**Hand-over after the visit: stringer for narrow solar cells**

The customer is a training workshop that builds small solar panels for road signs and boats. They solder narrow cells into strings by hand, and too many crack. They want an enclosed machine that takes loose cells, solders them into strings with tinned ribbon and delivers the strings. Similar workshops have asked, so plan for 20 machines a year.

**Work**
- Cells: 62.5 x 31.2 x 0.18 mm, strung in the direction of their short side with a 2 mm gap. Two busbars, 40 mm apart.
- Ribbon: 0.9 x 0.2 mm, on DIN 46399 K125 spools: bore 16 mm, 125 mm across and 125 mm wide, up to 3.5 kg.
- At least 2,000 cells an hour, and 45 minutes between cell refills.
- Strings up to 600 mm long, lifted off by hand between 0.8 and 1.0 m above the floor.
- One eight-hour shift, 220 days a year, indoors.

**Place**
- Floor space 3.3 m long and 2.0 m deep, plus room to open doors. Ceiling 2.4 m.
- No more than 800 kg.
- 230 V single phase from a 16 A socket, 3.5 kW in all. Dry air at 5 bar.
- Flux fumes go to the workshop's 100 mm extraction duct.

**People**
- Trainees stand around it. No hand may reach the hot, cutting or cell-handling parts while they run. Openings to ISO 13857; opening an access door to them stops all motion.
- Spools are changed and strings taken off without opening the enclosure.
- Their own mechanics must be able to change wearing parts with hand tools.

**Money**
- Build cost no higher than €45,000, with any tooling spread over the first year's machines.

# The design

**What 1.8 seconds a cell means**

1. **Five lanes share one cycle.** 2,000 cells an hour leaves 1.8 s a cell. My planned cycle of pick, feed, solder, cut and advance takes 7.8 s. Four lanes give 4 x 3,600 / 7.8 = 1,846 an hour, which is too few; five give 2,308. Lanes stand 80 mm apart, so the ten ribbons lie evenly at 40 mm.

2. **The load cases are small but frequent.** A full spool weighs 34 N. A ribbon takes about 0.9 x 0.2 x 200 MPa = 36 N to shear. One shift means 400 x 8 x 220 = 704,000 cuts a year, so the blades are hardened O1 and screwed on.

**Ten heavy spools within reach**

3. **The spools hang outside, on the right.** There they are lifted on and off without reaching into the cage; only threading a new ribbon needs a door. Two 12 mm aluminium bars carry five each. They lean 14.2 degrees, so a ribbon from a low spool climbs past the inner edges of those above.

4. **Each spindle has its own bearings.** The spool's middle lies 94 mm from the rear bearing and the bearings are 9 mm apart: 34 x 94 / 9 = 0.36 kN on the front one. The gear motor only turns the spindle.

5. **A falling weight keeps each loop tight.** It travels 219 mm and stores 438 mm of ribbon, seven cut lengths of 62 mm. Ten tension controllers would do the same for far more money.

**Moving brittle cells with one beam**

6. **Magazine, squaring nest and belt lie 440 mm apart.** One beam with two groups of ten cups loads nest and belt in the same stroke. A second axis or a robot would add a drive and its guarding, against the cost aim.

7. **The stacks are 80 mm high.** 80 / 0.18 = 444 cells a lane, or 58 minutes at full rate.

**Pushing and cutting soft ribbon**

8. **The draw feeds only in its last 62 mm.** At most 90 mm of ribbon then stands free; it buckles at about 0.3 N. Grooved combs guide the rest; that they drag less than this is to be tested. The stroke ends 28 mm from the die, more than a finger.

9. **The cutter has a shallow V edge.** A straight edge would need 10 x 36 = 360 N; a 25 mm cylinder gives 245 N at 5 bar. The V meets the ribbons in pairs, with two pairs at most in contact: 144 N.

10. **Cutter bar and die are both C45.** The blades' gap is 0.02 mm and the guide pillars stand 398 mm apart. An aluminium bar would outgrow the die by 0.09 mm in 20 K and load the preloaded bushes.

**Heat without cracks**

11. **Each ribbon has a sprung copper tip in one hot bar at 240 C.** Spring and weight press with (33 - 25 + 1) x 0.13 + 0.75 = 1.9 N. A solid bar would press hardest on the thickest joint. Twenty sprung pins hold the ribbons until the solder sets.

12. **The belt slides over platens at 120, 100 and 60 C,** so strings cool in steps.

**What each axis needs and has**

| Axis | Needs | Has |
|---|---|---|
| Transfer | 7 kg x 3.2 m/s² = 22 N | 360 N |
| Draw | 5 kg x 1.8 m/s² + 10 x 4 N = 49 N | 140 N, where its coupling slips |
| Stack lift | 2.9 kg: 28 N | 200 N |
| Pick lift | 2.2 kg: 22 N | 75 N upward |
| Solder head | 5.3 kg: 52 N | 184 N upward |
| Belt | (5 N + 4 kg x 1 m/s²) x 30.5 mm = 0.3 N m | 12 N m after a 10:1 reducer |
| Spool | 1.7 N x 62 mm = 0.1 N m | 1.5 N m |

Masses, ribbon pull and belt drag are estimates. The transfer's screw has a lead of 20 mm: at 800 mm/s it turns at 2,400 rpm, while a lead of 10 would need 4,800 from a 3,000 rpm motor. Transfer and belt motors are larger than needed; they are the same 400 W type, so one spare serves both. The pick arm's overhang puts about 12 N m on rails 100 mm apart, or 120 N each; a carriage is rated at 11.4 kN.

**A flat floor and a clear cage**

13. **The deck is 12 mm steel on a welded tube base.** It weighs 1,220 x 1,600 x 12 x 7.85e-6 = 184 kg and takes the threads for the units on it. Aluminium of 20 mm would save 79 kg, which the mass limit doesn't need, and cost more.

14. **The guard is 40 x 40 slotted profile with acrylic panes.** It needs no welding jig. Four glazed doors have safety switches. Ribbons enter through slits 8 mm wide.

15. **Cables pass the deck through bushes** to a plate behind the front steel doors. Leads to moving carriages hang in loops.

**Making**

At 20 a year no mould or die pays within the cost aim.
- Base: sawn tube, welded, powder coated.
- Doors and covers: laser-cut 1.5 and 2 mm sheet, folded. Bends need open corners.
- Plates: laser-cut, then drilled and tapped; only fits are bored or reamed.
- Guard: sawn profile, screwed.
- Spindles, hubs, cones, rollers: turned.
- Bought: servos, ball screws, rails, cylinders, bearings, belt, heaters, controls.

**Assembly and service**

1. Weld and coat the base; fit feet, backplate and controls.
2. Screw down the deck; set studs and cable bushes.
3. Fit lower spool arm, draw axis and left posts.
4. Build the bed aside with platens, shear and solder head; set it on two dowels.
5. Fit gripper, flux bench, cell feed, gantry and operator box.
6. Hang steel doors; fit right posts, outfeed table, panes, header, roof and glazed doors.
7. Fit upper spool arm, cables and hoses.

To change the belt, take off the tail lid, slacken the idler, draw the joint pin and pull the new belt through on the old one. Blades and combs are screwed on. To set a spare blade, leave off the comb above it, free the end lock of the cutter's cylinder and lower the cutter bar by hand, with a 0.02 mm shim between the edges. Draw the fixed blade against the shim by the key in its slack screws, and tighten them from below. The comb goes on last, with the bridge lifted off again.

**Check against the brief**

- 2,000 cells an hour: to be tested; 2,308 planned. So is the blades' wear over 704,000 cuts a year.
- 45 minutes between refills: met, 58.
- Cell, busbar and ribbon sizes: met. Magazine and nest are made for 62.5 x 31.2 mm cells, the belt moves on by 33.2 mm, which leaves the 2 mm gap, the ribbons lie 40 mm apart, and the combs' slots are 1.1 mm wide. The combs suit 0.9 x 0.2 ribbon only.
- Fewer cracked cells: not shown. Soldering trials must count the breaks against the hand work, and prove the joints, before release.
- Strings of 600 mm: met, the outfeed rollers are 760 apart.
- Taking off strings: met, 898 mm high and outside the enclosure.
- K125 spools changed without opening the enclosure: missed in part. The spool is changed outside, but its new ribbon is taken up through the rear door nearest the spools. A jig outside must let it be soldered to the old ribbon's end; whether the joint passes the combs is to be tested. The length that holds it must run out without a cell, because the belt's grooves are only one ribbon deep.
- Floor space and ceiling: met, 2.95 x 1.75 m and 2.06 m high with handles, air unit and signal tower.
- 800 kg: met by an estimate of 650 kg; to be weighed.
- 3.5 kW: heaters 2.3, 24 V supply 0.48 and blower 0.15 make 2.93 kW. That leaves 0.57 kW for the servos, which are rated at 1.0 kW together. Their share is to be tested; if it is larger, the controller must hold heaters off while they run.
- 5 bar air: met, the cutter has 245 N for 144 N and the solder head 184 N for 52 N.
- 100 mm duct: met, the roof's spigot is 100 mm across. Extraction must run whenever the heaters do, because the closed guard holds their heat. If it fails, a flow switch in the duct's mouth cuts the heaters. The flow at which it must open is to be tested on the workshop's duct.
- Guarding: missed in part. A door's switch stops the axes but leaves the heaters on, so the 240 C bar can be touched with a door open and must cool first. Locks must hold the doors until bar and platens are cool, and an open door must keep the heaters off; the magazine then needs its own switched hatch, from which neither can be reached. Their cooling time is to be tested, because a broken cell on the belt can't be cleared sooner. The set-up key doesn't override the door switches, because an axis that creeps with a door open could still catch a hand. The axis is picked on the screen, and creeps only with all doors shut, while the green button outside is held. The screen stands behind the front right door, which is opened to pick an axis and then shut. Once locks hold the doors, that must wait until the hot parts are cool, or the operator box must move outside. The stopping time is to be tested. A solder head, tool or pick beam caught mid-stroke sinks when the door's switch dumps the air, because its end lock holds only at the top; these cylinders need rod locks that hold at any height. The openings are met: the nearest driven part is 165 mm behind the ribbon slits. The widest slot, 19 mm, has the ball screw 139 mm behind it, where 120 is asked. Spools and outfeed belt turn outside the enclosure at low force and need their own risk assessment. At full current a caught finger would meet 3.75 N m / 62.5 mm = 60 N at a full spool's rim and 3 N m / 26 mm = 115 N at the belt. The payoff boards therefore limit each spool's motor to 0.4 A and 1.5 N m, which leaves 24 N. The motor roller is set to 0.5 A and 0.5 N m, which leaves 19 N; its belt needs about (5 N + 3 kg x 1 m/s²) x 26 mm = 0.2 N m. That a finger stalls them is to be tested.
- Hand tools for wearing parts: met for belt, combs and solder tips; for combs and tips, a bridge on four screws is lifted off first. For the blades it is to be tested: the bonded guide bushes fix the cutter bar, so in a tight seat a spare would have to be ground to match the 0.02 mm gap. The fixed blade is therefore set by hand over a shim. Its three screws come from below, because the closed cutter bar covers its top. Their holes let it move (4.5 - 4) / 2 = 0.25 mm either way; a spare needs less, with its width ground to 0.05 mm and its tapped holes within 0.1 of their place. The moving blade's thickness doesn't count, because it cuts with the face that lies on its bar. Replacing the right pane means taking off the roof, header rails and upper spool arm.
- €45,000: not costed. The single transfer beam, the weights in the loops, the steel deck and the absence of moulds serve it.
- Further trade-off: the ribbon straightener is set for soft ribbon; another temper needs its last upper roller reset.

**Next steps**

1. Draw and test the door locks, the upright cylinders' rod locks, the heaters' door switching and the magazine's hatch, which the model that follows lacks; they hold up its release.
2. Add the ribbon joint and its jig, missing there too, and run the soldering trials, before release.
3. Price parts and hours against €45,000.

design.py (build123d, millimetres) builds the pieces and their assembly, and ends with product, the parts list, where each made piece names the folder of its shop programs. Its other words: bodies: what moves as one, the first standing still; joins: how the copies of a body hold; joints: a tree, each at 0 in the pose drawn; stops: copies that meet at the end of a range; couples: gears, screws, belts and cables; followers: pushed along until they touch; springs: their two ends; cables: drawn only; order: each copy with the way it comes from, and how far; show: about six seconds of the product at work; yearly: how many are made in a year; spec: the ratings, loads, sizes and flows of such a product; drives: what moves each axis; tools: tool points with their payload. Part 1 of 7:

FILE: design.py
"""Enclosed five-lane stringer for narrow solar cells: base, guard, spool arm, cell feed, ribbon feed, heated belt and outfeed table."""

import math
from collections import defaultdict
from contextlib import contextmanager
from dataclasses import dataclass, replace
from functools import cache

from build123d import *


X, Y, Z = Vector(1, 0, 0), Vector(0, 1, 0), Vector(0, 0, 1)
CUT, SIDES = Mode.SUBTRACT, (-1, 1)
HANGING = (Align.CENTER, Align.CENTER, Align.MAX)

# Metric screws: coarse pitch, clearance hole, socket size, and each head's diameter and height
PITCH = {3: 0.5, 4: 0.7, 5: 0.8, 6: 1, 8: 1.25, 10: 1.5, 12: 1.75, 16: 2}
CLEARANCE = {3: 3.4, 4: 4.5, 5: 5.5, 6: 6.6, 8: 9}
SOCKET = {3: 2.5, 4: 3, 5: 4, 6: 5, 8: 6, 10: 6}
HEADS = {
    "Cap": {3: (5.5, 3), 4: (7, 4), 5: (8.5, 5), 6: (10, 6), 8: (13, 8)},
    "Button": {4: (7.6, 2.2), 5: (9.5, 2.75), 6: (10.5, 3.3), 8: (14, 4.4)},
    "Countersunk": {4: (8.96, 2.48), 5: (11.2, 3.1), 8: (17.92, 4.96)},
}
COUNTERBORE = {3: 6.5, 4: 8, 5: 10, 6: 11, 8: 15}
STANDARD = {"Cap": "ISO4762", "Button": "ISO7380", "Countersunk": "ISO10642", "Set": "ISO4026"}
# Ball bearings: bore, outside, width, outside of the inner ring
BEARINGS = {"608": (8, 22, 7, 12.5), "688": (8, 16, 5, 10.6), "6004": (20, 42, 12, 27), "6801": (12, 21, 5, 14.9), "6804": (20, 32, 7, 23.8)}
SEATS = {"6004": 41.98, "6804": 31.92}  # press fits: N7 in aluminium, and in acetal
THIN_NUTS = {6: (10, 3), 8: (13, 4), 12: (19, 6), 16: (24, 8)}  # across flats, height
WASHER = 8.4, 16, 1.6  # ISO 7089 M8: bore, outside, thickness
DOWEL, DOWEL_PRESS, DOWEL_SLIP = (6, 20), 5.98, 6.02  # ISO 2338, and its reamed holes
LEAD_IN, CLINCH_HOLE = 0.5, 5.4


def at(point, out=Z, across=None):
    """A place whose z axis points along out, and whose x axis along across."""
    return Location(Plane(origin=point, z_dir=out, x_dir=across))


@dataclass(frozen=True)
class Screws:
    """A pattern of like screws. Each place is a head's seat, with the shank toward -z; grip is what it clamps."""

    head: str
    d: int
    length: int
    grip: float
    places: tuple

    @property
    def name(self):
        return f"{self.head} screw M{self.d}x{self.length}"

    def moved(self, *frames):
        return replace(self, places=tuple(frame * place for frame in frames for place in self.places))

    def seen_from(self, frame):
        return self.moved(frame.inverse())


def screws(head, d, length, grip, out, points, across=None):
    return Screws(head, d, length, grip, tuple(at(point, out, across) for point in points))


def grid(xs, ys, zs):
    return [(x, y, z) for x in xs for y in ys for z in zs]


def row(count, pitch, middle=0):
    return [middle + pitch * (k - (count - 1) / 2) for k in range(count)]


def both(half, middle=0):
    return middle - half, middle + half


# Base: a welded frame of 50 x 40 tube under a steel deck. The origin is its front left corner on the floor.
WIDTH, DEPTH = 1220, 1600
BASE_LOW, BASE_TOP, DECK_T = 120, 700, 12
DECK = BASE_TOP + DECK_T
TUBE_W, TUBE_H, TUBE_WALL, TUBE_R = 40, 50, 4, 5
FOOT_PLATE, FOOT_PLATE_T, FOOT_STUD, FOOT_PAD = 130, 16, 16, 80
WELD_BUSH, WELD_BUSH_L = {6: 12, 8: 16}, 12  # thread and outside; the tube's wall alone is too thin to tap
SKIN = 1.5
OPENING_H = BASE_TOP - BASE_LOW - 2 * TUBE_H
OPENING_Z = (BASE_LOW + BASE_TOP) / 2
SHORT_RAIL, LONG_RAIL = WIDTH - 2 * TUBE_W, DEPTH - 2 * TUBE_H
LEGS = grid((TUBE_W / 2, WIDTH - TUBE_W / 2), (TUBE_H / 2, DEPTH - TUBE_H / 2), [BASE_LOW])
CROSS_RAILS_Y, MULLION_Y = (560, 1080), 1080
DECK_SCREW_X, DECK_SCREW_Y = row(3, 410), (TUBE_W / 2, *CROSS_RAILS_Y, DEPTH - TUBE_W / 2)
DECK_SCREWS = screws("Countersunk", 8, 20, DECK_T, Z, grid([WIDTH / 2 + x for x in DECK_SCREW_X], DECK_SCREW_Y, [DECK]))

# Steel doors swing on shoulder screws in the rails.
STEEL_DOOR_DEEP, DOOR_GAP, PIVOT_WASHER = 28, 3, 2
PIVOT_IN, PIVOT_BACK, PIVOT_SHOULDER = 25, 12, 6
STEEL_DOOR_H = OPENING_H - 2 * PIVOT_WASHER
LATCH_IN, LATCH_HOLE = 60, (22, 76)
TONGUE_Z = TUBE_W + 0.8, TUBE_W + 3.8
TONGUE_SCREW = screws("Button", 4, 8, 0.5, Z, [(0, 0, TONGUE_Z[1])])
SEAM_Y = (TUBE_H + MULLION_Y - TUBE_W / 2) / 2
FRONT_DOOR_W = SHORT_RAIL / 2 - 1.5 * DOOR_GAP
SIDE_DOOR_W = SEAM_Y - TUBE_H - 1.5 * DOOR_GAP
REAR_DOOR_W = DEPTH - TUBE_H - MULLION_Y - TUBE_W / 2 - 1.5 * DOOR_GAP
PIVOT_FROM_POST = DOOR_GAP + PIVOT_IN
# A door stops where its face meets the rounded corner of the tube beside it.
STEEL_DOOR_SWING = math.floor(180 - math.degrees(math.asin((PIVOT_BACK + TUBE_R) / math.hypot(PIVOT_FROM_POST + TUBE_R, PIVOT_BACK - TUBE_R)) + math.atan2(PIVOT_BACK - TUBE_R, PIVOT_FROM_POST + TUBE_R)))
FAN_SIZE, FAN_HOLES, FAN_BORE, FAN_GUARD = 120, 105, 115, 136
FANS_X = both(69, 232)
FAN_SCREWS = screws("Cap", 4, 12, 4 + SKIN, -Z, grid(both(FAN_HOLES / 2), both(FAN_HOLES / 2), [-4]))
FLOOR_INSET = 20
OUTER_Z = 610  # outside the guard: emergency stop, reset, start, cycle stop and mode key on the left skin; isolator and an emergency stop by the spools on the rear skin
OUTER_BUTTONS = [at((TUBE_R, y, OUTER_Z), -X, Y) for y in row(5, 70, 260)]
INLETS = {"isolator": (250, OUTER_Z, 22.3), "stop": (1100, OUTER_Z, 22.3), "mains": (250, 260, 20.2), "air": (420, 440, 14.2), "valve lead": (420, 530, 12)}  # x, z and hole in the rear skin

# Guard: 40 x 40 aluminium profile with slots of 8, joined by button screws whose heads lie in the slots.
PROFILE, PROFILE_R, PROFILE_CORE, PROFILE_VOID = 40, 2, 6.8, 6
SLOT_OPEN, SLOT_LIP, SLOT_WIDE, SLOT_FLOOR, SLOT_DEEP = 8.2, 4.5, 20, 11, 12.5
HALF = PROFILE / 2
KEY_HOLE = 6  # lets the key through to an end screw
END_SCREW = screws("Button", 8, 20, SLOT_LIP, Z, [(0, 0, SLOT_LIP)])  # on a profile's end
GUARD_TOP, HEADER_LOW = 1900, 1630
HEADER_Z = HEADER_LOW + HALF, GUARD_TOP - HALF
PANEL_H, PANEL_Z = GUARD_TOP - HEADER_LOW - 2 * PROFILE, (GUARD_TOP + HEADER_LOW) / 2
POSTS_X, POSTS_Y, MID_POST_Y = (HALF, WIDTH - HALF), (HALF, DEPTH - HALF), 850
LEFT_POST_Y = 820  # leaves room to draw the last platen's heater
FRONT_SPAN, SIDE_SPAN = WIDTH - 2 * PROFILE, DEPTH - 2 * PROFILE
BRACKET_L, BRACKET_T, BRACKET_HOLE = 38, 5, 22
BRACKET_FOOT_SCREW = screws("Cap", 6, 16, BRACKET_T, Z, [(BRACKET_HOLE, 0, BRACKET_T)], X)
BRACKET_BACK_SCREW = screws("Cap", 6, 16, BRACKET_T, X, [(BRACKET_T, 0, BRACKET_HOLE)], Z)
DECK_BRACKETS = [at((x, y + side * HALF, DECK), Z, Y * side) for x, middle in zip(POSTS_X, (LEFT_POST_Y, MID_POST_Y)) for y, side in zip((*POSTS_Y, middle), (1, -1, -1))]
PANEL_GAP, PANEL_BAR = 2, (20, 30, 176)
PANEL_BAR_SCREWS = screws("Cap", 5, 30, PANEL_BAR[0], X, grid([PANEL_BAR[0]], [HALF], both(54)), Z)
PANEL_FACE_SCREWS = screws("Button", 4, 10, SKIN, -Y, grid([13], [0], both(80)))
SIDE_PANEL_SCREWS = [screws("Button", 5, 10, SKIN, Z * -side, grid(row(3, 660), [HALF], [side * (PANEL_H / 2 - SKIN)]), X) for side in SIDES]
ROOF_INSET, FUME_HOLE = 10, 100
ROOF_CORNER_SCREWS = screws("Button", 8, 16, SKIN, Z, grid(POSTS_X, POSTS_Y, [GUARD_TOP + SKIN]))
ROOF_EDGE_SCREWS = [screws("Button", 5, 10, SKIN, Z, grid(xs, ys, [GUARD_TOP + SKIN]), slot) for xs, ys, slot in (([WIDTH / 2], POSTS_Y, X), (POSTS_X, [DEPTH / 2], Y))]
FUME_AT = Pos(410, 1150, GUARD_TOP + SKIN)
FUME_SCREWS = screws("Button", 4, 6, SKIN, -Z, grid(both(48), both(48), [-SKIN]))
# Two of the spigot's screws are longer and hold a strap, with a flow switch that cuts the heaters when the extraction fails
FLOW_STRAP_T, FLOW_STRAP_LIP, FLOW_THREAD, FLOW_PITCH = 6, 2, 18, 1.5
FLOW_STRAP_SCREWS = screws("Button", 4, 8, SKIN + FLOW_STRAP_LIP, -Z, grid(both(48), [48], [-SKIN - FLOW_STRAP_LIP]))
FLOW_SWITCH_AT, FLOW_SWITCH_L = at((0, 30, -SKIN - FLOW_STRAP_T), -Z), (30, 45)  # above and below the strap's underside

# Left wall: two clear panes, each held on all four edges, and a screwed steel panel through which the bed's tail passes
WALL_PANE_T, PANE_BITE, LEFT_PANES_AT = 6, SLOT_DEEP - 2, at((POSTS_X[0] - SLOT_OPEN / 2, 0, 0), X, Y)
FRONT_BAY, EXIT_BAY, TOWER_LEAD = (PROFILE, LEFT_POST_Y - HALF), (LEFT_POST_Y + HALF, DEPTH - PROFILE), (PROFILE + 28, HEADER_LOW - 60)
SILL_AT, SILL_L = Pos(LEFT_PANES_AT.position.X, sum(FRONT_BAY) / 2, DECK), FRONT_BAY[1] - FRONT_BAY[0] - 2 * PROFILE
SILL_W, SILL_H, SILL_FLOOR, SILL_WALL, SILL_GROOVE = 22, 15, 3, 2, WALL_PANE_T + 0.8
SILL_SCREW_X = 15.5
SILL_SCREWS = screws("Button", 5, 10, SILL_FLOOR, Z, grid([SILL_SCREW_X], row(3, 320), [SILL_FLOOR]))
STRAP_AT, STRAP = at((PROFILE, LEFT_POST_Y, HEADER_LOW - HALF), X, Y), (PROFILE, 3 * PROFILE, 5)
STRAP_SCREWS = screws("Cap", 6, 16, STRAP[2], Z, [(0, 0, STRAP[2])], X).moved(Pos(0, PROFILE, 0), Rot(0, 0, 90), Pos(0, -PROFILE, 0) * Rot(0, 0, 90))
EXIT_RAIL_Z, COVER_T, EXIT_LAP, ROLLER_LEAD = 980, 2, 35, (1470, DECK + 40)
EXIT_BRACKETS = [at((POSTS_X[0], y, EXIT_RAIL_Z - HALF), -Z, way) for y, way in zip(EXIT_BAY, (Y, -Y))]
EXIT_PANEL_AT = at((-COVER_T, 0, 0), X, Y)
EXIT_PANEL_SCREWS = [screws("Button", 5, 10, COVER_T, -X, grid([-COVER_T], ys, zs), slot)
                     for ys, zs, slot in (((LEFT_POST_Y, POSTS_Y[1]), (DECK + PROFILE, EXIT_RAIL_Z - PROFILE), Z), (both(300, sum(EXIT_BAY) / 2), [EXIT_RAIL_Z], Y))]

# Glazed doors, two at the front and two at the rear: mitred frames round blue acrylic. Their origin lies on the hinge line, in the guard's face, at half height.
GLAZED_H, GLAZED_Z = HEADER_LOW - DECK - 2 * DOOR_GAP, (HEADER_LOW + DECK) / 2
GLAZED_W = FRONT_SPAN / 2 - 1.5 * DOOR_GAP
STILE_W, STILE_DEEP, STILE_WALL, GROOVE_DEEP, PANE_T = 24, 20, 3, 6, 5
HOLLOW_W, KEY_LEG = STILE_W - GROOVE_DEEP - 2 * STILE_WALL, 45
PANE_Y, GROOVE_W, PANE_ROOM, KEY_PLAY = both(PANE_T / 2, STILE_DEEP / 2), PANE_T + 0.6, 1, 0.2
HOLLOW_Y = PANE_Y[0], STILE_DEEP - STILE_WALL  # the front wall takes the hinges' screws
HINGE_H, HINGE_T, HINGE_Z = 48, 5, both(252)
HINGE_POST_SCREWS = screws("Countersunk", 5, 16, HINGE_T, -Y, grid([-HALF - DOOR_GAP / 2], [-HINGE_T], both(14)), Z)
HINGE_DOOR_SCREWS = screws("Countersunk", 5, 12, HINGE_T, -Y, grid([11 + DOOR_GAP / 2], [-HINGE_T], both(14)))
HANDLE_X, HANDLE_L, HANDLE_HOLES, HANDLE_OUT = DOOR_GAP / 2 + GLAZED_W - 36, 160, 140, 48
HANDLE_SCREWS = screws("Button", 6, 16, PANE_T, Y, grid([0], [PANE_T], both(HANDLE_HOLES / 2)))
GLAZED_FACES = {"front": Pos(), "rear": Pos(WIDTH, DEPTH, 0) * Rot(0, 0, 180)}
GLAZED_DOORS = {f"{name} {hand} glazed door": face * Pos(x, 0, GLAZED_Z) * Rot(0, turn, 0)
                for name, face in GLAZED_FACES.items() for hand, x, turn in zip(("left", "right"), both((FRONT_SPAN - DOOR_GAP) / 2, WIDTH / 2), (0, 180))}
CATCHES = [face * Pos(x, STILE_DEEP + 1.5, DECK) for face in GLAZED_FACES.values() for x in both(70, WIDTH / 2)]
CATCH_SCREWS = screws("Cap", 4, 12, 4, Z, grid(both(22), [13], [4]))
STRIP_LOW = 182
STRIPS = {"post": GUARD_TOP - DECK, "front": FRONT_SPAN, "side": SIDE_SPAN, "inner": HEADER_LOW - DECK - 2 * PROFILE, "high": 452, "low": STRIP_LOW}

# Signal tower, on the left face of the front left post
TOWER_AT, TOWER_OUT, TOWER_D, TOWER_BODY, TOWER_LENS = Pos(0, HALF, 1686), 70, 60, (62, 176), 63
TOWER_SCREWS = screws("Cap", 5, 12, 3, -X, grid([-3], [0], both(24)), Z)

# The ribbon line: ten ribbons run toward -x, two to each of five lanes of cells.
LINE_Y, RIBBON_PITCH, RIBBONS, LANES = 1150, 40, 10, 5
RIBBONS_Y, LANES_Y = row(RIBBONS, RIBBON_PITCH), row(LANES, 2 * RIBBON_PITCH)
WORK_Z = 900  # the belt's top
RIBBON_Z, RIBBON_T = WORK_Z + 2, 0.2
OUTRIGGERS_Y = both(260, LINE_Y)
CROSS_SPAN = OUTRIGGERS_Y[1] - OUTRIGGERS_Y[0] - PROFILE

# Spool arm: outriggers, two inclined bars with five driven spindles each, the loop rack, a sheave over each row of spools and the entry roller
LOWER_OUTRIGGER_X, UPPER_OUTRIGGER_X = (1120, 1510), (1140, 1655)
OUTRIGGER_TOP, TOP_BEAM_LOW = DECK + PROFILE, HEADER_LOW - PROFILE
TOP_BEAM_X, FOOT_BEAM_X = UPPER_OUTRIGGER_X[1] + PROFILE, 1482
BOLT_GRIP = PROFILE - SLOT_DEEP
OUTRIGGER_BOLTS_X = 1140, 1200
OUTRIGGER_DECK_SCREWS = screws("Cap", 6, 35, BOLT_GRIP, Z, grid(OUTRIGGER_BOLTS_X, OUTRIGGERS_Y, [DECK + BOLT_GRIP]))
OUTRIGGER_HEADER_SCREWS = screws("Cap", 6, 35, BOLT_GRIP, -Z, grid([POSTS_X[1]], OUTRIGGERS_Y, [HEADER_LOW - BOLT_GRIP]), Y)
BAR_W, BAR_T, BAR_LEAN, BAR_H = 72, 12, 14.2, TOP_BEAM_LOW - OUTRIGGER_TOP
BARS_Y = OUTRIGGERS_Y[0] - BAR_T / 2, LINE_Y - BAR_T / 2
BAR_SLOPE = math.tan(math.radians(BAR_LEAN))
BAR_FOOT_X = TOP_BEAM_X - BAR_H * BAR_SLOPE
SPINDLE_RISE, SPINDLE_OFF, WINDOW = 142, -12, (30, 74)
SPINDLES = [at((z * BAR_SLOPE + SPINDLE_OFF, 0, z), -Y, X) for z in row(5, SPINDLE_RISE, 408)]
REAR_SPINDLES = [at(spindle.position + Y * BAR_T, Y, X) for spindle in SPINDLES]  # these are loaded from behind
HUB_D, HUB_L, HUB_SPIGOT, SPINDLE_D, SPINDLE_BOSS, SPINDLE_L = 38, 22, 20, 12, 15, 180
# Two ball bearings in the hub carry spindle and spool; the motor only turns them. Its two screws pass through hub and bar, and are tightened last
HUB_SEAT, HUB_BEARINGS_Z, SPINDLE_JOURNAL, SPINDLE_SPACER = 21.03, (8, 17), 12.01, (12.1, SPINDLE_BOSS, 4)
# Two cones on the spindle's M12 thread centre and clamp a DIN 46399 spool of bore 16, up to K125.
SPOOL_W, CONE_D, CONE_L, CONE_TAPER, CONE_ENTERS = 125, 32, 18, (22, 14, 8), 2
SPINDLE_SHOULDER, THREAD_RUNOUT = HUB_L + SPINDLE_SPACER[2], 4
SPOOL_MIDDLE = SPINDLE_SHOULDER + CONE_L - CONE_ENTERS + SPOOL_W / 2
HUB_SCREW = screws("Cap", 4, 40, 0, X, [(HUB_SPIGOT / 2 + 40, 0, -5)]).moved(Rot(0, 0, -BAR_LEAN))  # on the solid spigot: it keeps the hub in the bar while the motor is off
PAYOFF_SCREWS = screws("Cap", 3, 40, HUB_L + BAR_T, Z, grid([0], both(14), [HUB_L]))
SPINDLE_SET_SCREW = screws("Set", 4, 4, 0, -X, [(-7, 0, HUB_BEARINGS_Z[0] / 2)])  # on the shaft's flat, reached through the hub
BAR_TOP_SCREWS = screws("Cap", 6, 40, BOLT_GRIP, Z, grid(both(HALF, BAR_H * BAR_SLOPE), [BAR_T / 2], [BAR_H + BOLT_GRIP]))
CLEAT = 56, 56, 50
BAR_FOOT_SCREWS = screws("Cap", 8, 25, BAR_T, -Y, grid(both(19, 8), [0], [36]))
CLEAT_SCREWS = screws("Cap", 6, 20, 10, Z, grid([FOOT_BEAM_X - BAR_FOOT_X], (BAR_T + 26, BAR_T + 48), [10]), Y)
RACK_X, RACK_W, RACK_TOP, RACK_BAR_T, RACK_POST_T, RACK_ROD, RACK_SEAT, RACK_PLAY = 1320, 35, 1055, 15, 20, 16, 6, 0.1
RACK_L, RACK_CLEAR = CROSS_SPAN + PROFILE + RACK_POST_T, RACK_TOP - OUTRIGGER_TOP - 2 * RACK_BAR_T
RACK_RODS_Y = row(RIBBONS + 1, RIBBON_PITCH)
# Each dancer hangs in its ribbon's loop by a ball-bearing pulley, and its weight draws down what the spool pays out
DANCER_W, DANCER_H, DANCER_PLAY, DANCER_RECESS = 35, 54, 0.3, (11, 3)
PULLEY_D, PULLEY_W, PULLEY_TREAD, PULLEY_HUB, PULLEY_END_PLAY, THREADING_GAP = 30, 11, (26, 3), (9, 12), 0.6, 3
PULLEY_Z, DANCER_RISE = DANCER_H - PULLEY_D / 2 - 1, RACK_CLEAR - DANCER_H
PULLEY_AT = at((0, 0, PULLEY_Z), Y, X)
DANCER_FORK = RACK_ROD + 2 * DANCER_PLAY, (DANCER_W + RACK_ROD - RIBBON_PITCH) / 2 + DANCER_PLAY  # width, depth
DANCER_SLOT = PULLEY_HUB[1] + PULLEY_END_PLAY, DANCER_H - PULLEY_Z + PULLEY_D / 2 + THREADING_GAP
SENSOR_THREAD, SENSOR_PITCH = 8, 1  # M8 x 1 barrel, IEC 60947-5-2
RACK_FOOT_SCREWS = screws("Cap", 6, 55, BOLT_GRIP + RACK_BAR_T, -Z, grid([0], both(RACK_L / 2 - RACK_POST_T / 2), [-BOLT_GRIP]))
RACK_TOP_SCREWS = screws("Cap", 6, 20, 8, Z, grid([0], both(RACK_L / 2 - RACK_POST_T / 2), [8]))
EYELET_HOLE, EYELET_STRIP_T, EYELET_BELL = 6, 2, (12, 40)  # an eyelet leads each ribbon into its loop, over a bell mouth of that radius and angle
EYELETS = [Pos(23, y, RACK_BAR_T + EYELET_STRIP_T) for y in RIBBONS_Y]
EYELET_SCREWS = screws("Button", 4, 8, EYELET_STRIP_T, Z, grid([10], both(140), [RACK_BAR_T + EYELET_STRIP_T]))
ROLLER_D, ROLLER_L, ROLLER_SHAFT, ROLLER_BLOCK_T, ROLLER_START = 40, RIBBONS * RIBBON_PITCH, 20, 30, 80
ROLLER_BORE, HOLDER_HALF, HANGER_LOW = 25, 28, 20
ROLLER_END_PLAY = 1  # the outer collar is set over a feeler, so that the acetal can grow
ENTRY_ROLLER = at((1224, MID_POST_Y + HALF, 1150), Y, X)
SHEAVE_Z, SPOOLS_Y = 1555, (BARS_Y[0] - SPOOL_MIDDLE, BARS_Y[1] + BAR_T + SPOOL_MIDDLE)
TOP_ROLLERS = [at((x, y + HALF, SHEAVE_Z), -Y, X) for x, y in zip((1490, 1435), OUTRIGGERS_Y)]
SHEAVE_L, SHEAVE_PITCH, SHAFT_END, ROLLER_GROOVE = 100, 17, 12, 4
SHEAVE_STARTS = [place.position.Y - y - SHEAVE_L / 2 for place, y in zip(TOP_ROLLERS, SPOOLS_Y)]  # each lies in the plane of its five spools
# The front spools lie beside the ribbon line. Their ribbons go on level to a second sheave, which is tilted so that its grooves point at their eyelets
SLANT_X, SLANT_START, SLANT_HELD, TREAD_R = 1425, 38, 26, ROLLER_D / 2 - ROLLER_GROOVE
SLANT = round(math.degrees(math.atan2(LINE_Y + RIBBONS_Y[2] - SPOOLS_Y[0], SHEAVE_Z - RACK_TOP)))
SLANT_ROLLER = Pos(SLANT_X, SPOOLS_Y[0], SHEAVE_Z + TREAD_R) * Rot(90 + SLANT, 0, 0) * Pos(0, -TREAD_R, -SLANT_START - SHEAVE_L / 2)
SLANT_BLOCK_AT, SLANT_BLOCK = at((SLANT_X, OUTRIGGERS_Y[0] - HALF, TOP_BEAM_LOW + HALF), -Y, X), (48, 34)
SLANT_SEAT = SLANT_BLOCK_AT.inverse() * SLANT_ROLLER * Pos(0, 0, SLANT_HELD)
SLANT_SCREWS = screws("Cap", 6, 50, 39, Z, grid(both(17), [0], [39]), X)
ENTRY_BLOCK_SCREWS = screws("Cap", 6, 30, 20, Z, grid([POSTS_X[1] - ENTRY_ROLLER.position.X], both(HOLDER_HALF - 9), [20]), Y)
HANGER_H = TOP_BEAM_LOW - SHEAVE_Z
HANGER_SCREWS = screws("Cap", 6, 20, 10, -Y, grid(both(24), [HANGER_H - 10], [HALF]), X)
ROLLER_SET_SCREW = screws("Set", 6, 6, 0, -Y, [(0, -ROLLER_SHAFT / 2 - 6, ROLLER_BLOCK_T / 2)])

# Outfeed table
TABLE_X = -1190, -255
TABLE_SPAN = TABLE_X[1] - TABLE_X[0] - PROFILE
TABLE_FOOT_H, TABLE_RAILS_Z, HOOD_LOW, HOOD_TOP = 40, (112, 715, 1196), 1017, 1218
TABLE_LEG_TOP, SHELF_Z = HOOD_TOP - SKIN, TABLE_RAILS_Z[1] + HALF
TABLE_LEGS = grid(TABLE_X, OUTRIGGERS_Y, [TABLE_FOOT_H])
HOOD_AT = at((sum(TABLE_X) / 2, LINE_Y, HOOD_TOP), -Z, X)
HOOD_SCREWS = screws("Button", 8, 16, SKIN, Z, grid(TABLE_X, OUTRIGGERS_Y, [HOOD_TOP]))
# A level belt slides on the string tray. It keeps step with the bed's belt, then draws the finished strings clear, where they are lifted off.
# Origin: on the motor roller's axis
OUTFEED_D, OUTFEED_APART, OUTFEED_BELT_T, OUTFEED_DROP, OUTFEED_AXLE = 50, 760, 1, 2, 12
TRAY_T, TRAY_HALF, TRAY_EAR, TAKE_UP, TRAY_LEG_T = 2, 207, 20, 8, 4
TRAY_AT = Pos(-231, LINE_Y, WORK_Z - OUTFEED_DROP - OUTFEED_BELT_T - OUTFEED_D / 2)
TRAY_FLOOR = SHELF_Z - TRAY_AT.position.Z
TRAY_LEGS = [Pos(x, 0, 0) * Rot(0, 0, turn) for x in both(280, -OUTFEED_APART / 2) for turn in (0, 180)]
TRAY_SCREWS = screws("Button", 4, 10, TRAY_LEG_T, Y, grid(both(11), [TRAY_HALF + TRAY_LEG_T], [0]))
TRAY_FOOT_SCREW = screws("Cap", 6, 16, TRAY_LEG_T, Z, [(0, OUTRIGGERS_Y[1] - LINE_Y, TRAY_FLOOR + TRAY_LEG_T)], X)
TIE_T, TIE_L, TIES = 4, 320, [Pos(TABLE_X[1] + HALF, y, DECK) for y in OUTRIGGERS_Y]
TIE_DECK_SCREW = screws("Cap", 6, 16, TIE_T, Z, [(TIE_L - 20, 0, TIE_T)])
TIE_LEG_SCREW = screws("Cap", 6, 16, TIE_T, X, [(TIE_T, 0, 45)], Z)

# Guided air cylinders, by bore. Origin: the rear face; the rods run along +z and lie side by side along x


@dataclass(frozen=True)
class Guided:
    bore: int
    stroke: int
    width: int
    thick: int
    dead: int
    plate: int
    gap: int
    rod: int
    rods_apart: int
    tap: int
    taps_apart: int

    @property
    def length(self):
        return self.dead + self.stroke

    @property
    def face(self):
        return self.length + self.gap + self.plate

    @property
    def ports(self):
        return [at((self.width / 2, 0, z), X, Y) for z in (7, self.length - 7)]

    def rear_screws(self, length, grip):
        return screws("Cap", self.tap, length, grip, -Z, grid(both(self.width / 2 - 5.5), both(self.thick / 2 - 6), [-grip]))

    def side_screws(self, length, grip):
        return screws("Cap", self.tap, length, grip, -Y, grid(both(self.rods_apart / 4), [-self.thick / 2 - grip], (8, self.length - 8)))

    def plate_screws(self, length, grip):
        return screws("Cap", self.tap, length, grip, Z, grid(both(self.taps_apart / 2), [0], [self.face + grip]))


PUSHER_CYLINDER = Guided(12, 10, 58, 26, 29, 8, 5, 8, 40, 4, 20)
PICK_CYLINDER = Guided(16, 20, 64, 30, 33, 8, 5, 10, 46, 5, 23)
TOOL_CYLINDER = Guided(25, 10, 93, 42, 38, 9, 7, 16, 64, 6, 32)
HEAD_CYLINDER = replace(TOOL_CYLINDER, stroke=30, taps_apart=80)
PORT_DEEP, ELBOW_H, ELBOW_REACH = 3.5, 12, 18.5

# Servo motors with the 60 mm flange: pilot 50, bolt circle 70, shaft 14 x 30. Origin: the flange's face
SERVO, SERVO_PILOT, SERVO_FLANGE, SERVO_SHAFT, SERVO_SHAFT_L = 60, 50, 8, 14, 30
SERVO_L = {200: 85, 400: 110}
SERVO_SCREWS = screws("Cap", 5, 16, SERVO_FLANGE, -Z, grid(both(24.75), both(24.75), [-SERVO_FLANGE]))

# Screw axes. Origin: the mounting face, at the motor bracket's end; the carriage runs along +x


@dataclass(frozen=True)
class ScrewAxis:
    screw: int
    lead: int
    stroke: int
    watts: int
    nut: int
    nut_flange: int
    nut_circle: int

    @property
    def rail(self):
        return self.stroke + 2 * (AXIS_HOME - RAIL_START)

    @property
    def tail(self):
        return AXIS_HOME + self.stroke + 50

    @property
    def rail_places(self):
        return [Pos(RAIL_START + self.rail / 2, y, 0) for y in RAILS_Y]

    @property
    def rail_screws(self):
        return screws("Cap", 4, 16, 9.7, Z, grid(row((self.rail - 12) // 60 + 1, 60), [0], [9.7]))

    @property
    def nut_screws(self):
        return screws("Cap", 4, 20, 10, -Z, [Vector(self.nut_circle / 2, 0, -10).rotate(Axis.Z, a) for a in (30, 150, 210, 330)])

    @property
    def sensor_places(self):
        return [Pos(x, RAILS_Y[1] + 24, 0) for x in (AXIS_HOME - 25, AXIS_HOME + self.stroke + 25)]

    @property
    def base_screws(self):
        """All that fastens the axis to its mounting face."""
        return [BRACKET_SCREWS, TAIL_SCREWS.moved(Pos(self.tail, 0, 0)), self.rail_screws.moved(*self.rail_places), LIMIT_SCREW.moved(*self.sensor_places)]


SCREW_Z, AXIS_HOME, RAIL_START, RAILS_Y, CARRIAGE_H = 34, 75, 30, both(50), 28
SADDLE_L, SADDLE_TOP, TAIL_T = 60, 58, 20
TRANSFER_AXIS = ScrewAxis(16, 20, 440, 400, 32, 53, 42)
DRAW_AXIS = ScrewAxis(12, 10, 150, 200, 24, 40, 32)
MOTOR_FACE, SUPPORT_BODY, SUPPORT_FLANGE = -77, 34, 10
MOTOR_AT, SUPPORT_AT, NUT_AT = at((MOTOR_FACE, 0, SCREW_Z), X, Y), at((0, 0, SCREW_Z), X, Y), at((-SADDLE_L / 2, 0, SCREW_Z), X, Y)
BRACKET_SCREWS = screws("Cap", 5, 16, 8, Z, grid((-54, -31), both(24), [8]))
SUPPORT_SCREWS = screws("Cap", 4, 16, 6, Z, grid(both(14.85), both(14.85), [6]))
TAIL_SCREWS = screws("Cap", 5, 40, 32, Z, grid([TAIL_T / 2], both(21), [32]))
CARRIAGE_SCREWS = screws("Cap", 4, 20, 15.5, Z, grid(both(13), both(13), [CARRIAGE_H + 15.5]))
SADDLE_TAPS, SADDLE_DOWELS = grid(both(10), both(24), [SADDLE_TOP]), grid([22], both(24), [SADDLE_TOP])
LIMIT_SCREW = screws("Cap", 3, 25, 20, Z, [(0, 0, 20)])
# Past the tail end the saddle meets two buffers. Past the motor end the nut meets a rubber ring, which grips the screw just clear of its support.
BUFFER, BUFFERS = (15, 15), [at((0, y, 15), -X) for y in both(14)]
BUFFER_RING_WALL, BUFFER_RING_L, BUFFER_RING_GRIP, BUFFER_RING_AT = 6, 20, 0.5, SUPPORT_AT * Pos(0, 0, SUPPORT_FLANGE + 1)

# Air bar: an extrusion 40 x 20 with a bore for air. Origin: its underside, below the bore
AIR_BAR_X, AIR_BAR_H, AIR_BORE, AIR_SCREW_X = (-29, 11), 20, 8.5, -20

# Bed. Origin: over the drive drum, on the ribbon line's middle
PICK_X, DRUM_X = 500, 630
CELL_W, CELL_L, CELL_T, CELL_PITCH, RIBBON_CUT = 31.2, 62.5, 0.18, 33.2, 62  # the tooling is for these cells, and ribbon 0.9 wide
BED = Pos(DRUM_X, LINE_Y, WORK_Z)
DRUM_D, DRUM_L, DRUMS_APART, BELT_W, BELT_T = 60, 392, 800, 400, 1
CORD_H, CORD_PLAY = 3, 0.25  # a guide cord under each edge of the belt runs beside the drums' ends
BELT_GROOVE = 2.5, RIBBON_T  # each ribbon's tail lies flush in a groove, so that the cell on it shuts the suction pockets
SUCTION_HOLE, SUCTION_POCKET = 1, (6, 0.2)  # at least three pockets lie wholly under a cell, and hold it with 0.17 N
BELT_PIN, BELT_JOINT = 0.5, at((-DRUMS_APART / 2, -BELT_W / 2, -(BELT_T + BELT_GROOVE[1]) / 2), Y)  # the pin draws out over the bed's side; a new belt is pinned to the old one and pulled through
DRUM_Z, JOURNAL, SPACER_L, SPACER_D = -BELT_T - DRUM_D / 2, 20, 17, 26
SIDE_IN, SIDE_T, SIDE_LOW, SIDE_TOP, SIDE_END = DRUM_L / 2 + SPACER_L, 15, -62, -2, -DRUMS_APART - 40
# The bed stands on three soles, screwed down from above through wide holes. Of the deck's two dowels, one meets a hole in the head sole, the other a slot in the tail sole, which is turned round.
SOLE, SOLE_HOLE, SOLE_SLOT = (40, 540, 15), 11, 10
SIDE_OUT, BED_FLOOR = SIDE_IN + SIDE_T, DECK + SOLE[2] - WORK_Z
BED_LEGS_X, SOLES = ((-535, -475), (-80, 80)), [Pos(x, 0, BED_FLOOR) * Rot(0, 0, turn) for x, turn in ((-505, 180), (-60, 0), (60, 0))]
SOLE_SCREWS = screws("Cap", 8, 25, 6, -Z, grid([0], both(SIDE_IN + SIDE_T / 2), [-6]))
BED_DECK_SCREWS = screws("Cap", 8, 25, SOLE[2] + WASHER[2], Z, grid([0], both(SOLE[1] / 2 - 12), [WASHER[2]]))
SOLE_DOWEL_Y = SIDE_OUT + 12
BED_DOWELS = [BED * Pos(sole.position + (0, SOLE_DOWEL_Y, -SOLE[2])) for sole in SOLES[::2]]
SIDE_EARTHS = {side: at((SOLES[0].position.X, side * SIDE_OUT, -100), Y * side) for side in SIDES}
PLATEN_L, PLATEN_W, PLATEN_T, PLATENS_X, PLATEN_NOSE = 236, 386, 25, row(3, 240, -380), (10, 8)
PLATEN_Z, HEATER_D, HEATER_L, PROBE_X, VACUUM_X, EARTH_X = -BELT_T - PLATEN_T / 2, 10, 100, 45, -50, 26
HEATER_LUG = 11
HEATER_SCREW = screws("Cap", 3, 10, 2, Z, [(HEATER_LUG, 0, 2)])
# Each platen grows 1 mm when hot: it is screwed at the front, and its rear edge slides on a ledge. The drum's rear bearing floats likewise.
INSULATOR = 30, SIDE_IN - PLATEN_W / 2, 16
PLATEN_SCREWS = screws("Cap", 5, 45, SIDE_T + INSULATOR[1], -Y, grid(both(95), [-SIDE_OUT], [PLATEN_Z]))
LEDGE_L, LEDGE_W, LEDGE_H, LEDGE_TOP, BEARING_FLOAT, AXLE_PLAY = 684, 25, 16, -BELT_T - PLATEN_T, 0.6, 0.25
LEDGE_SCREWS = screws("Cap", 5, 30, SIDE_T, Y, grid(row(4, 220, PLATENS_X[1]), [SIDE_OUT], [LEDGE_TOP - LEDGE_H / 2]))
# Heaters, probes and cut-outs sit in the platens' edges, and are reached through open notches in both sides.
NOTCH_L, NOTCH_Z = 132, LEDGE_TOP - 1
PLATEN_HEATERS = [at((0, side * PLATEN_W / 2, PLATEN_Z), Y * side, X) for side in SIDES]
PLATEN_PROBE = at((PROBE_X, -PLATEN_W / 2, PLATEN_Z), -Y, X)
PLATEN_THERMOSTAT, PLATEN_EARTH, PLATEN_PORT = [at((x, PLATEN_W / 2, PLATEN_Z), Y, X) for x in (PROBE_X, EARTH_X, VACUUM_X)]
# Only the first platen, where cells are still loose, has suction: with all its 137 holes open the blower keeps 2 kPa.
NIPPLE_THREAD, NIPPLE_PITCH = 16, 1.5
NIPPLE_L, BLOWER_AT, BLOWER_INLET = 36, Pos(DRUM_X + PLATENS_X[-1] + VACUUM_X, 1230, DECK), at((0, 80, 18), Y)
BLOWER_SCREWS = screws("Cap", 5, 12, 3, Z, grid(both(52), both(52), [3]))
TENSION_SCREWS = screws("Cap", 6, 45, 22, -X, grid([SIDE_END], both(SIDE_IN + SIDE_T / 2), [DRUM_Z]))
IDLER = Pos(-DRUMS_APART, 0, DRUM_Z)
# Outside the guard a pan and a lid box the tail in, with its drum and the gap of 4 to the outfeed belt. The strings leave under the lid.
NIP_GAP, STRING_GAP, PAN_FLOOR, COVER_SEAM = 4, 3, SIDE_LOW - 10, both(1, SIDE_LOW + 20)
OUTFEED_AXIS = TRAY_AT.position - BED.position
COVER_X, PAN_LIP = (OUTFEED_AXIS.X - 30, -DRUM_X - COVER_T - 1), OUTFEED_AXIS.Z - OUTFEED_D / 2 - OUTFEED_BELT_T - NIP_GAP
COVER_SCREWS = screws("Button", 4, 10, COVER_T, -Y, grid(both(50), [-SIDE_OUT - COVER_T], [0])).moved(Rot(), Rot(0, 0, 180))
PAN_SCREWS, LID_SCREWS = [COVER_SCREWS.moved(Pos(COVER_X[1] - 77, 0, z)) for z in (COVER_SEAM[0] - 9, COVER_SEAM[1] + 7)]
REDUCER_GAP, REDUCER_PLATE_T, REDUCER_L = 60, 10, 90
DRUM_AT = at((0, 0, DRUM_Z), Y, -X)
DRUM_JOURNAL, AXLE_D = 20.01, 19.99  # k5 where the inner rings turn, g6 where they stand
KEY_W, KEY_L, KEY_SUNK, HUB_KEYWAY = 5, 16, 3, 2.3  # DIN 6885 A on a 14 mm shaft
DRUM_KEY_Z = -SIDE_OUT - 18
REDUCER_AT = at((0, -SIDE_OUT - REDUCER_GAP - REDUCER_PLATE_T, DRUM_Z), Y, -X)
REDUCER_SCREWS = screws("Cap", 5, 20, REDUCER_PLATE_T, Z, [(26, 0, REDUCER_PLATE_T)]).moved(*[Rot(0, 0, 90 * k) for k in range(4)])
REDUCER_POST_SCREWS = screws("Cap", 6, 80, REDUCER_GAP + REDUCER_PLATE_T, -Z, grid(both(35), both(35), [0]))

# Ribbon tools: cutter, former and clamp hang side by side from a bridge over the die. The fixed blade reaches out over the drum.
DIE_X, DIE_T, DIE_TOP = (28, 153), 15, RIBBON_Z - WORK_Z
TOOLS_X = dict(zip(("cutter", "former", "clamp"), row(3, 49, 77)))
TOOL_BAR, CUTTER_BAR_W, TOOL_L, TOOL_LOW, TOOL_T, TOOL_H, BLADE_BEVEL = (30, 25), 44, 400, DIE_TOP + 18, 6, 32, 60
CUT_X, BLADE_GAP, BLADE_RAKE = TOOLS_X["cutter"] - CUTTER_BAR_W / 2, 0.02, 0.8
# The former sets a step where the ribbon passes from the top of one cell to the underside of the next. Its two soles press the ribbon flat on both sides, so the tail stays level.
PUNCH_SOLE, CRIMP_W, CRIMP_DEEP, CRIMP_RECESS = 2.5, 1, 0.4, 25  # over the recess the ribbon springs back to the die's top without a set
CRIMP_X = TOOLS_X["former"] - TOOL_BAR[0] / 2 - PUNCH_SOLE - CRIMP_W / 2
TOOL_STROKES = {"cutter": TOOL_CYLINDER.stroke, "former": 6, "clamp": 6}  # former and clamp land on the die with stroke to spare
CLAMP_PAD_T = 2  # rubber under the clamp's jaw grips thick and thin ribbons alike
TOOL_EDGES = {"cutter": -1.1, "former": -CRIMP_DEEP, "clamp": CLAMP_PAD_T}  # above the die at the end of the stroke
TOOL_BRIDGE_X, BRIDGE_T = both(70, TOOLS_X["former"]), 15
TOOL_BRIDGE_Z = TOOL_LOW + TOOL_BAR[1] + TOOL_CYLINDER.face
TOOL_CYLINDER_AT = at((0, 0, TOOL_BRIDGE_Z), -Z, Y)
TOOL_BAR_SCREWS, BRIDGE_CYLINDER_SCREWS = TOOL_CYLINDER.plate_screws(25, 17), TOOL_CYLINDER.rear_screws(25, BRIDGE_T)
TOOL_AT, BLADE_AT = [at((-width / 2, 0, TOOL_LOW + 12), -X, -Y) for width in (TOOL_BAR[0], CUTTER_BAR_W)]
CLAMP_PAD_AT = Pos(-(TOOL_BAR[0] + TOOL_T) / 2, 0, DIE_TOP + TOOL_STROKES["clamp"])
TOOL_SCREWS = screws("Cap", 5, 16, TOOL_T, Z, grid(row(3, 160), [0], [TOOL_T]))
TOOL_BRIDGE_SCREWS = screws("Cap", 6, 30, BRIDGE_T, Z, grid(both(58, TOOLS_X["former"]), both(SIDE_IN + SIDE_T / 2), [TOOL_BRIDGE_Z + BRIDGE_T]))
DIE_SCREWS = screws("Cap", 5, 25, SIDE_T, -Y, grid(both(35), [-SIDE_OUT], [DIE_TOP - DIE_T / 2])).moved(Rot(), Rot(0, 0, 180)).moved(Pos(95, 0, 0))
# The shear is a die set: the cutter bar runs without play on two pillars in the die. Its bushes are bonded in while a shim holds the blades' gap.
# Bar, blades and die are all steel, so they grow alike and the gap holds as the machine warms.
PILLAR, PILLAR_HOLE, PILLAR_BUSH, PILLAR_BUSH_SEAT = (10, 60), 9.98, 19, 19.1
PILLARS = [Pos(38, y, 0) for y in both(199)]
FIXED_BLADE, BLADE_LAND, BLADE_RELIEF, COMB_L = (40, 5), 1.5, 12, 380
FIXED_BLADE_AT = Pos(CUT_X + BLADE_GAP + FIXED_BLADE[0] / 2, 0, DIE_TOP - FIXED_BLADE[1])
# The fixed blade is screwed on from below, as the closed cutter bar covers its top, and has play both ways, so that a spare is set over a shim
BLADE_PLAY, BLADE_SINK = (CLEARANCE[4] - 4) / 2, 2.5
BLADE_GRIP = DIE_T - FIXED_BLADE[1] - BLADE_SINK
FIXED_BLADE_SCREWS = screws("Cap", 4, 12, BLADE_GRIP, -Z, grid([11], row(3, 160), [-BLADE_GRIP]))
# Three combs make a channel for each ribbon, from the end of the draw's stroke to the blade.
COMBS, COMB, COMB_SLOT, COMB_MOUTH = [Pos(x, 0, DIE_TOP) for x in (29, 83.5, 132.5)], (40, 6), (1.1, 0.8), (3, 5)
COMB_SCREWS = screws("Countersunk", 4, 16, COMB[1], Z, grid([8], both(120), [COMB[1]]))

# Solder head, beside the shear. The belt brings each new cell back under the ribbons' ends; pins hold them on it before they are cut,
# and until the solder has set. The cell then lies so that the crimp, in the middle of the cut length, is in the middle of the gap behind it.
HEAD_X, HEAD_BRIDGE_W = CUT_X - RIBBON_CUT / 2 - CELL_PITCH / 2, 50
JOINT_TOP = 2 * RIBBON_T + CELL_T - BELT_GROOVE[1]
# Each ribbon has a sprung copper tip of its own, which slides in the hot bar. It gives way by 1 on the work, and presses with 1.9 N.
# It is hard chromed all over, so that it neither takes solder nor galls in its bore; the plating takes 0.04 of its play.
TIP_BORE, TIP_PLAY, TIP_OUT, TIP_HEAD, TIP_SPIGOT, TIP_TRAVEL = 16, 0.09, 10, (19, 3), 6.5, 3
SPRING_D, SPRING_WIRE, SPRING_COILS, SPRING_FREE, SPRING_FITTED = 8, 0.5, 10, 33, 25
TIP_Z, HOT_BAR_X, HOT_BAR_L, HOT_BAR_H, AIR_GAP = HEAD_CYLINDER.stroke - 0.6, (-30, 10), 390, 25, 25
HEAD_PLATE_X, HEAD_PLATE_T, HEAD_INSULATOR_T = (-30, 20), 15, 8
HOT_BAR_TOP = TIP_Z + TIP_OUT + HOT_BAR_H
HOT_BAR_Z, SPRING_Z, HEAD_PLATE_Z = HOT_BAR_TOP - HOT_BAR_H / 2, HOT_BAR_TOP + TIP_HEAD[1], HOT_BAR_TOP + AIR_GAP
HEAD_PLATE_TOP = HEAD_PLATE_Z + HEAD_PLATE_T
HEAD_BRIDGE_Z = HEAD_PLATE_TOP + HEAD_INSULATOR_T + HEAD_CYLINDER.face
HEAD_CYLINDER_AT = at((0, 0, HEAD_BRIDGE_Z), -Z, Y)
HEAD_PLATE_SCREWS = HEAD_CYLINDER.plate_screws(25, 16.5)
HOLD_DOWNS = [at(spot, -Z) for spot in grid(both(12.5), RIBBONS_Y, [HEAD_PLATE_Z])]
# The hot bar grows from a dowel at its middle: 0.3 at its two shoulder screws, which slide in slots of the head plate, and 0.7 at the outer pins, which have 1.25 of room.
# The screws are tight on their shoulders; ten disc springs on each, 9 high when free, hold the bar up against its spacers with 120 N.
HOT_BAR_HUNG_X, HOT_BAR_DOWEL, HOT_BAR_SLOT, HOLD_DOWN_HOLE = -8, (DOWEL[0], 50), (10, 8.1), 5.5
HANGER_SHOULDER, HANGER_THREAD, HOT_BAR_SPACER = (8, 50), (6, 11), (8.5, 16, AIR_GAP)  # ISO 7379
HOT_BAR_HANGERS = [Pos(HOT_BAR_HUNG_X, y, HOT_BAR_TOP) for y in both(80)]
DISC, DISCS, DISC_PRESS = (8.2, 16, 0.4), 10, 0.2  # DIN 2093 C: bore, outside, thickness
DISCS_Z = AIR_GAP + HEAD_PLATE_T + WASHER[2], HANGER_SHOULDER[1] - WASHER[2]
# Each rod heats the middle of its half of the bar, so that the ten tips are equally hot. The bore is relieved round the rod's cold end
HOT_BAR_HEATER_L, HEATER_RELIEF = 130, 10.5
HOT_BAR_HEATER_SCREW = screws("Cap", 3, 10, 3, Z, [(HEATER_LUG, 0, 3)])
HOT_BAR_HEATERS = [at((-22, side * HOT_BAR_L / 2, HOT_BAR_Z), Y * side, X) for side in SIDES]
HOT_BAR_PROBE, HOT_BAR_EARTH, HOT_BAR_THERMOSTAT = [at((HOT_BAR_X[0], y, HOT_BAR_Z), -X, Y) for y in row(3, RIBBON_PITCH)]
JUNCTION, JUNCTION_AT, FLEXES = (36, 28, 26), Pos(-10, 140, HEAD_PLATE_TOP), {7: -6, 4: 6}  # each flexible cable's diameter, and its place across the cleat
JUNCTION_SCREWS = screws("Cap", 4, 10, 3, Z, grid([0], both(20), [3]))
FLEX_CLEAT_AT = Pos(0, JUNCTION_AT.position.Y, HEAD_BRIDGE_Z + BRIDGE_T)
FLEX_CLEAT_SCREWS = screws("Cap", 4, 20, 12, Z, grid([0], both(16), [12]))
HEAD_BRIDGE_SCREWS = screws("Cap", 6, 30, BRIDGE_T, Z, grid(both(14, HEAD_X), both(SIDE_IN + SIDE_T / 2), [HEAD_BRIDGE_Z + BRIDGE_T]))

# Ribbon draw: a carriage with ten air jaws, whose hoses loop down from an air bar
GRIPPER_X, DRAW_BASE_T = 950, 12
DRAW_STANDS, DRAW_SLIPS = 26, 140  # its stroke ends 28 from the die, more than a finger's gap to ISO 13854, and its coupling slips at a force that a hand bears
DRAW_END = DRAW_AXIS.stroke - DRAW_STANDS
DRAW_START = DRAW_END - RIBBON_CUT  # it feeds in the last of its stroke, so that at most 90 of ribbon stand free; home is for threading
DRAW = at((GRIPPER_X + DRAW_STANDS + AXIS_HOME, LINE_Y, DECK + DRAW_BASE_T), Z, -X)
DRAW_BASE_SCREWS = screws("Cap", 6, 20, DRAW_BASE_T, Z, grid((-60, 270), both(70), [0]))
# The coupling lies near the servo's notch in the right wall, and has a cover of its own
COUPLING_COVER_AT, COUPLING_COVER_L, COUPLING_COVER_IN, COUPLING_COVER_W = Pos(MOTOR_FACE / 2, 0, 0), 72, 68, 116
COUPLING_COVER_SCREWS = screws("Button", 4, 10, COVER_T, Z, grid([0], both(COUPLING_COVER_W / 2 - 10), [COVER_T]))
GRIPPER = Pos(GRIPPER_X, LINE_Y, RIBBON_Z)
ANVIL_W, ANVIL_T, GRIPPER_L, JAW_GAP, JAW_BAR_T, JAW_THREAD, JAW_STROKE, JAW_TOP = 30, 20, 440, 12, 15, 16, 4.5, 48
RISER_H = RIBBON_Z - ANVIL_T - DECK - DRAW_BASE_T - SADDLE_TOP
RISER_SCREWS = screws("Cap", 6, 30, 20, Z, [(x, y, 20 - ANVIL_T - RISER_H) for x, y, _ in SADDLE_TAPS])
ANVIL_SCREWS = screws("Cap", 6, 25, 13, Z, grid(both(8), [0], [13 - ANVIL_T]))
POST_D, HOSE_BAR_Z, GRIPPER_POSTS_Y = 16, 168, both(GRIPPER_L / 2 - 12)
HOSE_BAR_AT = Pos(-AIR_SCREW_X, 0, HOSE_BAR_Z)
GRIPPER_POST_SCREWS = screws("Cap", 6, 60, ANVIL_T + JAW_GAP + JAW_BAR_T, -Z, grid([0], GRIPPER_POSTS_Y, [-ANVIL_T]))
HOSE_BAR_SCREWS = screws("Cap", 6, 25, 13, Z, grid([AIR_SCREW_X], GRIPPER_POSTS_Y, [13]))

# Flux bench with the straightener. Origin: on the deck
FLUX, BENCH_HALF, BENCH_FRAME_T, BENCH_H, BENCH_T, BENCH_LEG_H = Pos(1090, LINE_Y, DECK), 305, 20, 138, 10, 176
BENCH_X, BENCH_TOP, FLUX_Z = (-70, 42), BENCH_H + BENCH_T, RIBBON_Z - DECK
BENCH_FRAMES = [Pos(0, y, 0) for y in both(BENCH_HALF - BENCH_FRAME_T / 2)]
BENCH_TOE = 86
BENCH_DECK_SCREWS = screws("Cap", 6, 20, 10, Z, grid(both(77), [0], [10]))
BENCH_SCREWS = screws("Cap", 5, 16, 5, Z, grid((-54, 20), [0], [BENCH_H + 5]))
# The bench rod turns with the ribbons, on two ball bearings that are pressed on its journals and bonded in the frames
BENCH_ROD_AT, BENCH_ROD_HALF = at((54, 0, BENCH_LEG_H - 12), Y, X), BENCH_HALF - BENCH_FRAME_T
BENCH_SEAT, BENCH_JOURNAL, BENCH_SHOULDER = 16.03, (8.005, 6), (10, 1)  # the journals are ground to k5, for bearings 688
CHEEK_X, CHEEK_IN, CHEEK_T, STRAIGHTENER_D = 9, 210, 16, 10
CHEEKS = [Pos(CHEEK_X, 0, 0) * Rot(0, 0, turn) for turn in (0, 180)]
# Three rollers carry the ribbon. Two in eccentric bushes bend it down between them, the last so little that it springs back straight
STRAIGHTENERS_X, ECCENTRIC_D, ECCENTRIC, MEAN_BITE, ECCENTRIC_TURNS = row(5, 12), 14, 0.4, 0.35, (30, -30)
LOWER_ROLLERS = [Vector(x, 0, FLUX_Z - STRAIGHTENER_D / 2) for x in STRAIGHTENERS_X[::2]]
ECCENTRIC_SEATS = [Vector(x, 0, FLUX_Z + RIBBON_T + STRAIGHTENER_D / 2 - MEAN_BITE) for x in STRAIGHTENERS_X[1::2]]
ECCENTRIC_SCREWS = screws("Set", 4, 6, 0, Z, [seat + (0, CHEEK_IN + CHEEK_T - 4, ECCENTRIC_D / 2 + 6) for seat in ECCENTRIC_SEATS])
CHEEK_SCREWS = screws("Cap", 5, 25, BENCH_T, -Z, grid(both(20), [CHEEK_IN + CHEEK_T / 2], [BENCH_H]))
POT_AT, POT, POT_WALL = Pos(-48, 0, BENCH_TOP), (40, 440, 40), 8
POT_SCREWS = screws("Cap", 5, 20, BENCH_T, -Z, grid([0], both(POT[1] / 2 - 10), [-BENCH_T]))

# Right wall: one clear pane on the inner faces of posts and header. It stands in two sills, and a stile on a dowel holds each end to its corner post
RIGHT_PANE_AT, PANE_LAP, NOTCH_GAP, NOTCH_R = at((WIDTH - PROFILE - WALL_PANE_T, 0, 0), X, Y), 15, 3, 3
RIGHT_PANE_X, RIGHT_PANE_Z = RIGHT_PANE_AT.position.X, (DECK + SILL_FLOOR, HEADER_LOW + PROFILE)
RIGHT_SILL_AT, ENTRY_SILL_AT = [Pos(RIGHT_PANE_X - (SILL_GROOVE - WALL_PANE_T) / 2, y, DECK) for y in ((POSTS_Y[0] + MID_POST_Y) / 2, LINE_Y)]
ENTRY_SILL_L = CROSS_SPAN - 2 * NOTCH_GAP
ENTRY_SILL_SCREWS = screws("Button", 5, 10, SILL_FLOOR, Z, grid([SILL_SCREW_X], both(180), [SILL_FLOOR]))
PANE_STILE, PANE_STILES_Y = 20, both(SIDE_SPAN / 2 - 25, DEPTH / 2)
PANE_STILES = [Pos(RIGHT_PANE_X - PANE_STILE / 2, y, DECK) for y in PANE_STILES_Y]
# The pane is screwed from inside, through wide holes that let it grow
PANE_HOLE, PANE_WASHER = 11, (6.4, 25, 1.5)
PANE_STILE_SCREWS = screws("Cap", 6, 35, PANE_STILE + WALL_PANE_T, -X, grid([RIGHT_PANE_X - PANE_STILE], PANE_STILES_Y, [HEADER_Z[0]]), Y)
RIGHT_PANE_SCREWS = [screws("Button", 6, 16, PANE_WASHER[2] + WALL_PANE_T, -X, grid([RIGHT_PANE_X - PANE_WASHER[2]], ys, zs), slot)
                     for ys, zs, slot in ((row(4, 300, DEPTH / 2), [HEADER_Z[0]], Y), ([MID_POST_Y], row(3, 240, GLAZED_Z), Z))]
# Each ribbon passes a slit on its way from the entry roller down round the bench rod. The draw servo's sockets and the spool arm's leads pass below. All keep to ISO 13857
RIBBON_SLIT, RIBBON_SLIT_Z = (8, 140), ENTRY_ROLLER.position.Z - 120
SOCKET_SLOT_W, SOCKET_SLOT_H, DRAW_LEADS_RISE = 19, 136, (28, 40)
PANE_GROMMET_AT, PANE_GROMMET = at((WIDTH - PROFILE, 1504, OUTRIGGER_TOP + 9), X), (19, 25, 32)  # bore, hole, flange

# Cell feed: magazine, squaring nest and belt lie one transfer stroke apart
CELL_PLAY, LIFT_STROKE, PAD_T = 0.4, 80, 1  # in the nest each cell lies on a pad, so that the pushers meet its edge
LIFT_COMB_Z, LANDING = (7, 11), 1.5  # the magazine stands that much short in x and y, so that every cell lands clear of the datum pins
FEEDER_Z, TABLE_T = WORK_Z - LIFT_STROKE - LIFT_COMB_Z[1], 10
NEST, FEEDER = Pos(PICK_X, LINE_Y - TRANSFER_AXIS.stroke, WORK_Z - PAD_T), Pos(PICK_X - LANDING, LINE_Y - 2 * TRANSFER_AXIS.stroke - LANDING, FEEDER_Z)
FEEDER_LEGS, NEST_LEGS = [(40, -80), (40, 200), (-85, -200), (-85, 200), (-350, -90), (-190, -145)], [(-85, -190), (-85, 170), (40, -97), (40, 170)]
LEG_TOP_SCREW = screws("Cap", 6, 16, 3.5, Z, [(0, 0, 3.5 - TABLE_T)])
LEG_STUD, TOMMY_HOLE = screws("Set", 6, 25, 14, Z, [(0, 0, 14)]), 5.5  # legs and columns are screwed onto studs from above
LEG_FEET = [Pos(frame.position.X + x, frame.position.Y + y, DECK) for frame, spots in ((FEEDER, FEEDER_LEGS), (NEST, NEST_LEGS)) for x, y in spots]
# The magazine is a cassette that lifts off two dowels and is filled on the bench. Each stack stands between six pointed pins, with room for fingers.
MAGAZINE, MAGAZINE_DOWELS, FINGER_W, PICK_H = (54, 412, 10), [Pos(-16 * side, 198 * side, 0) for side in SIDES], 34, WORK_Z - FEEDER_Z
STACK_PIN, STACK_PIN_FOOT, STACK_PIN_POINT = (8, PICK_H + 8), (6.01, 9), (3, 6)
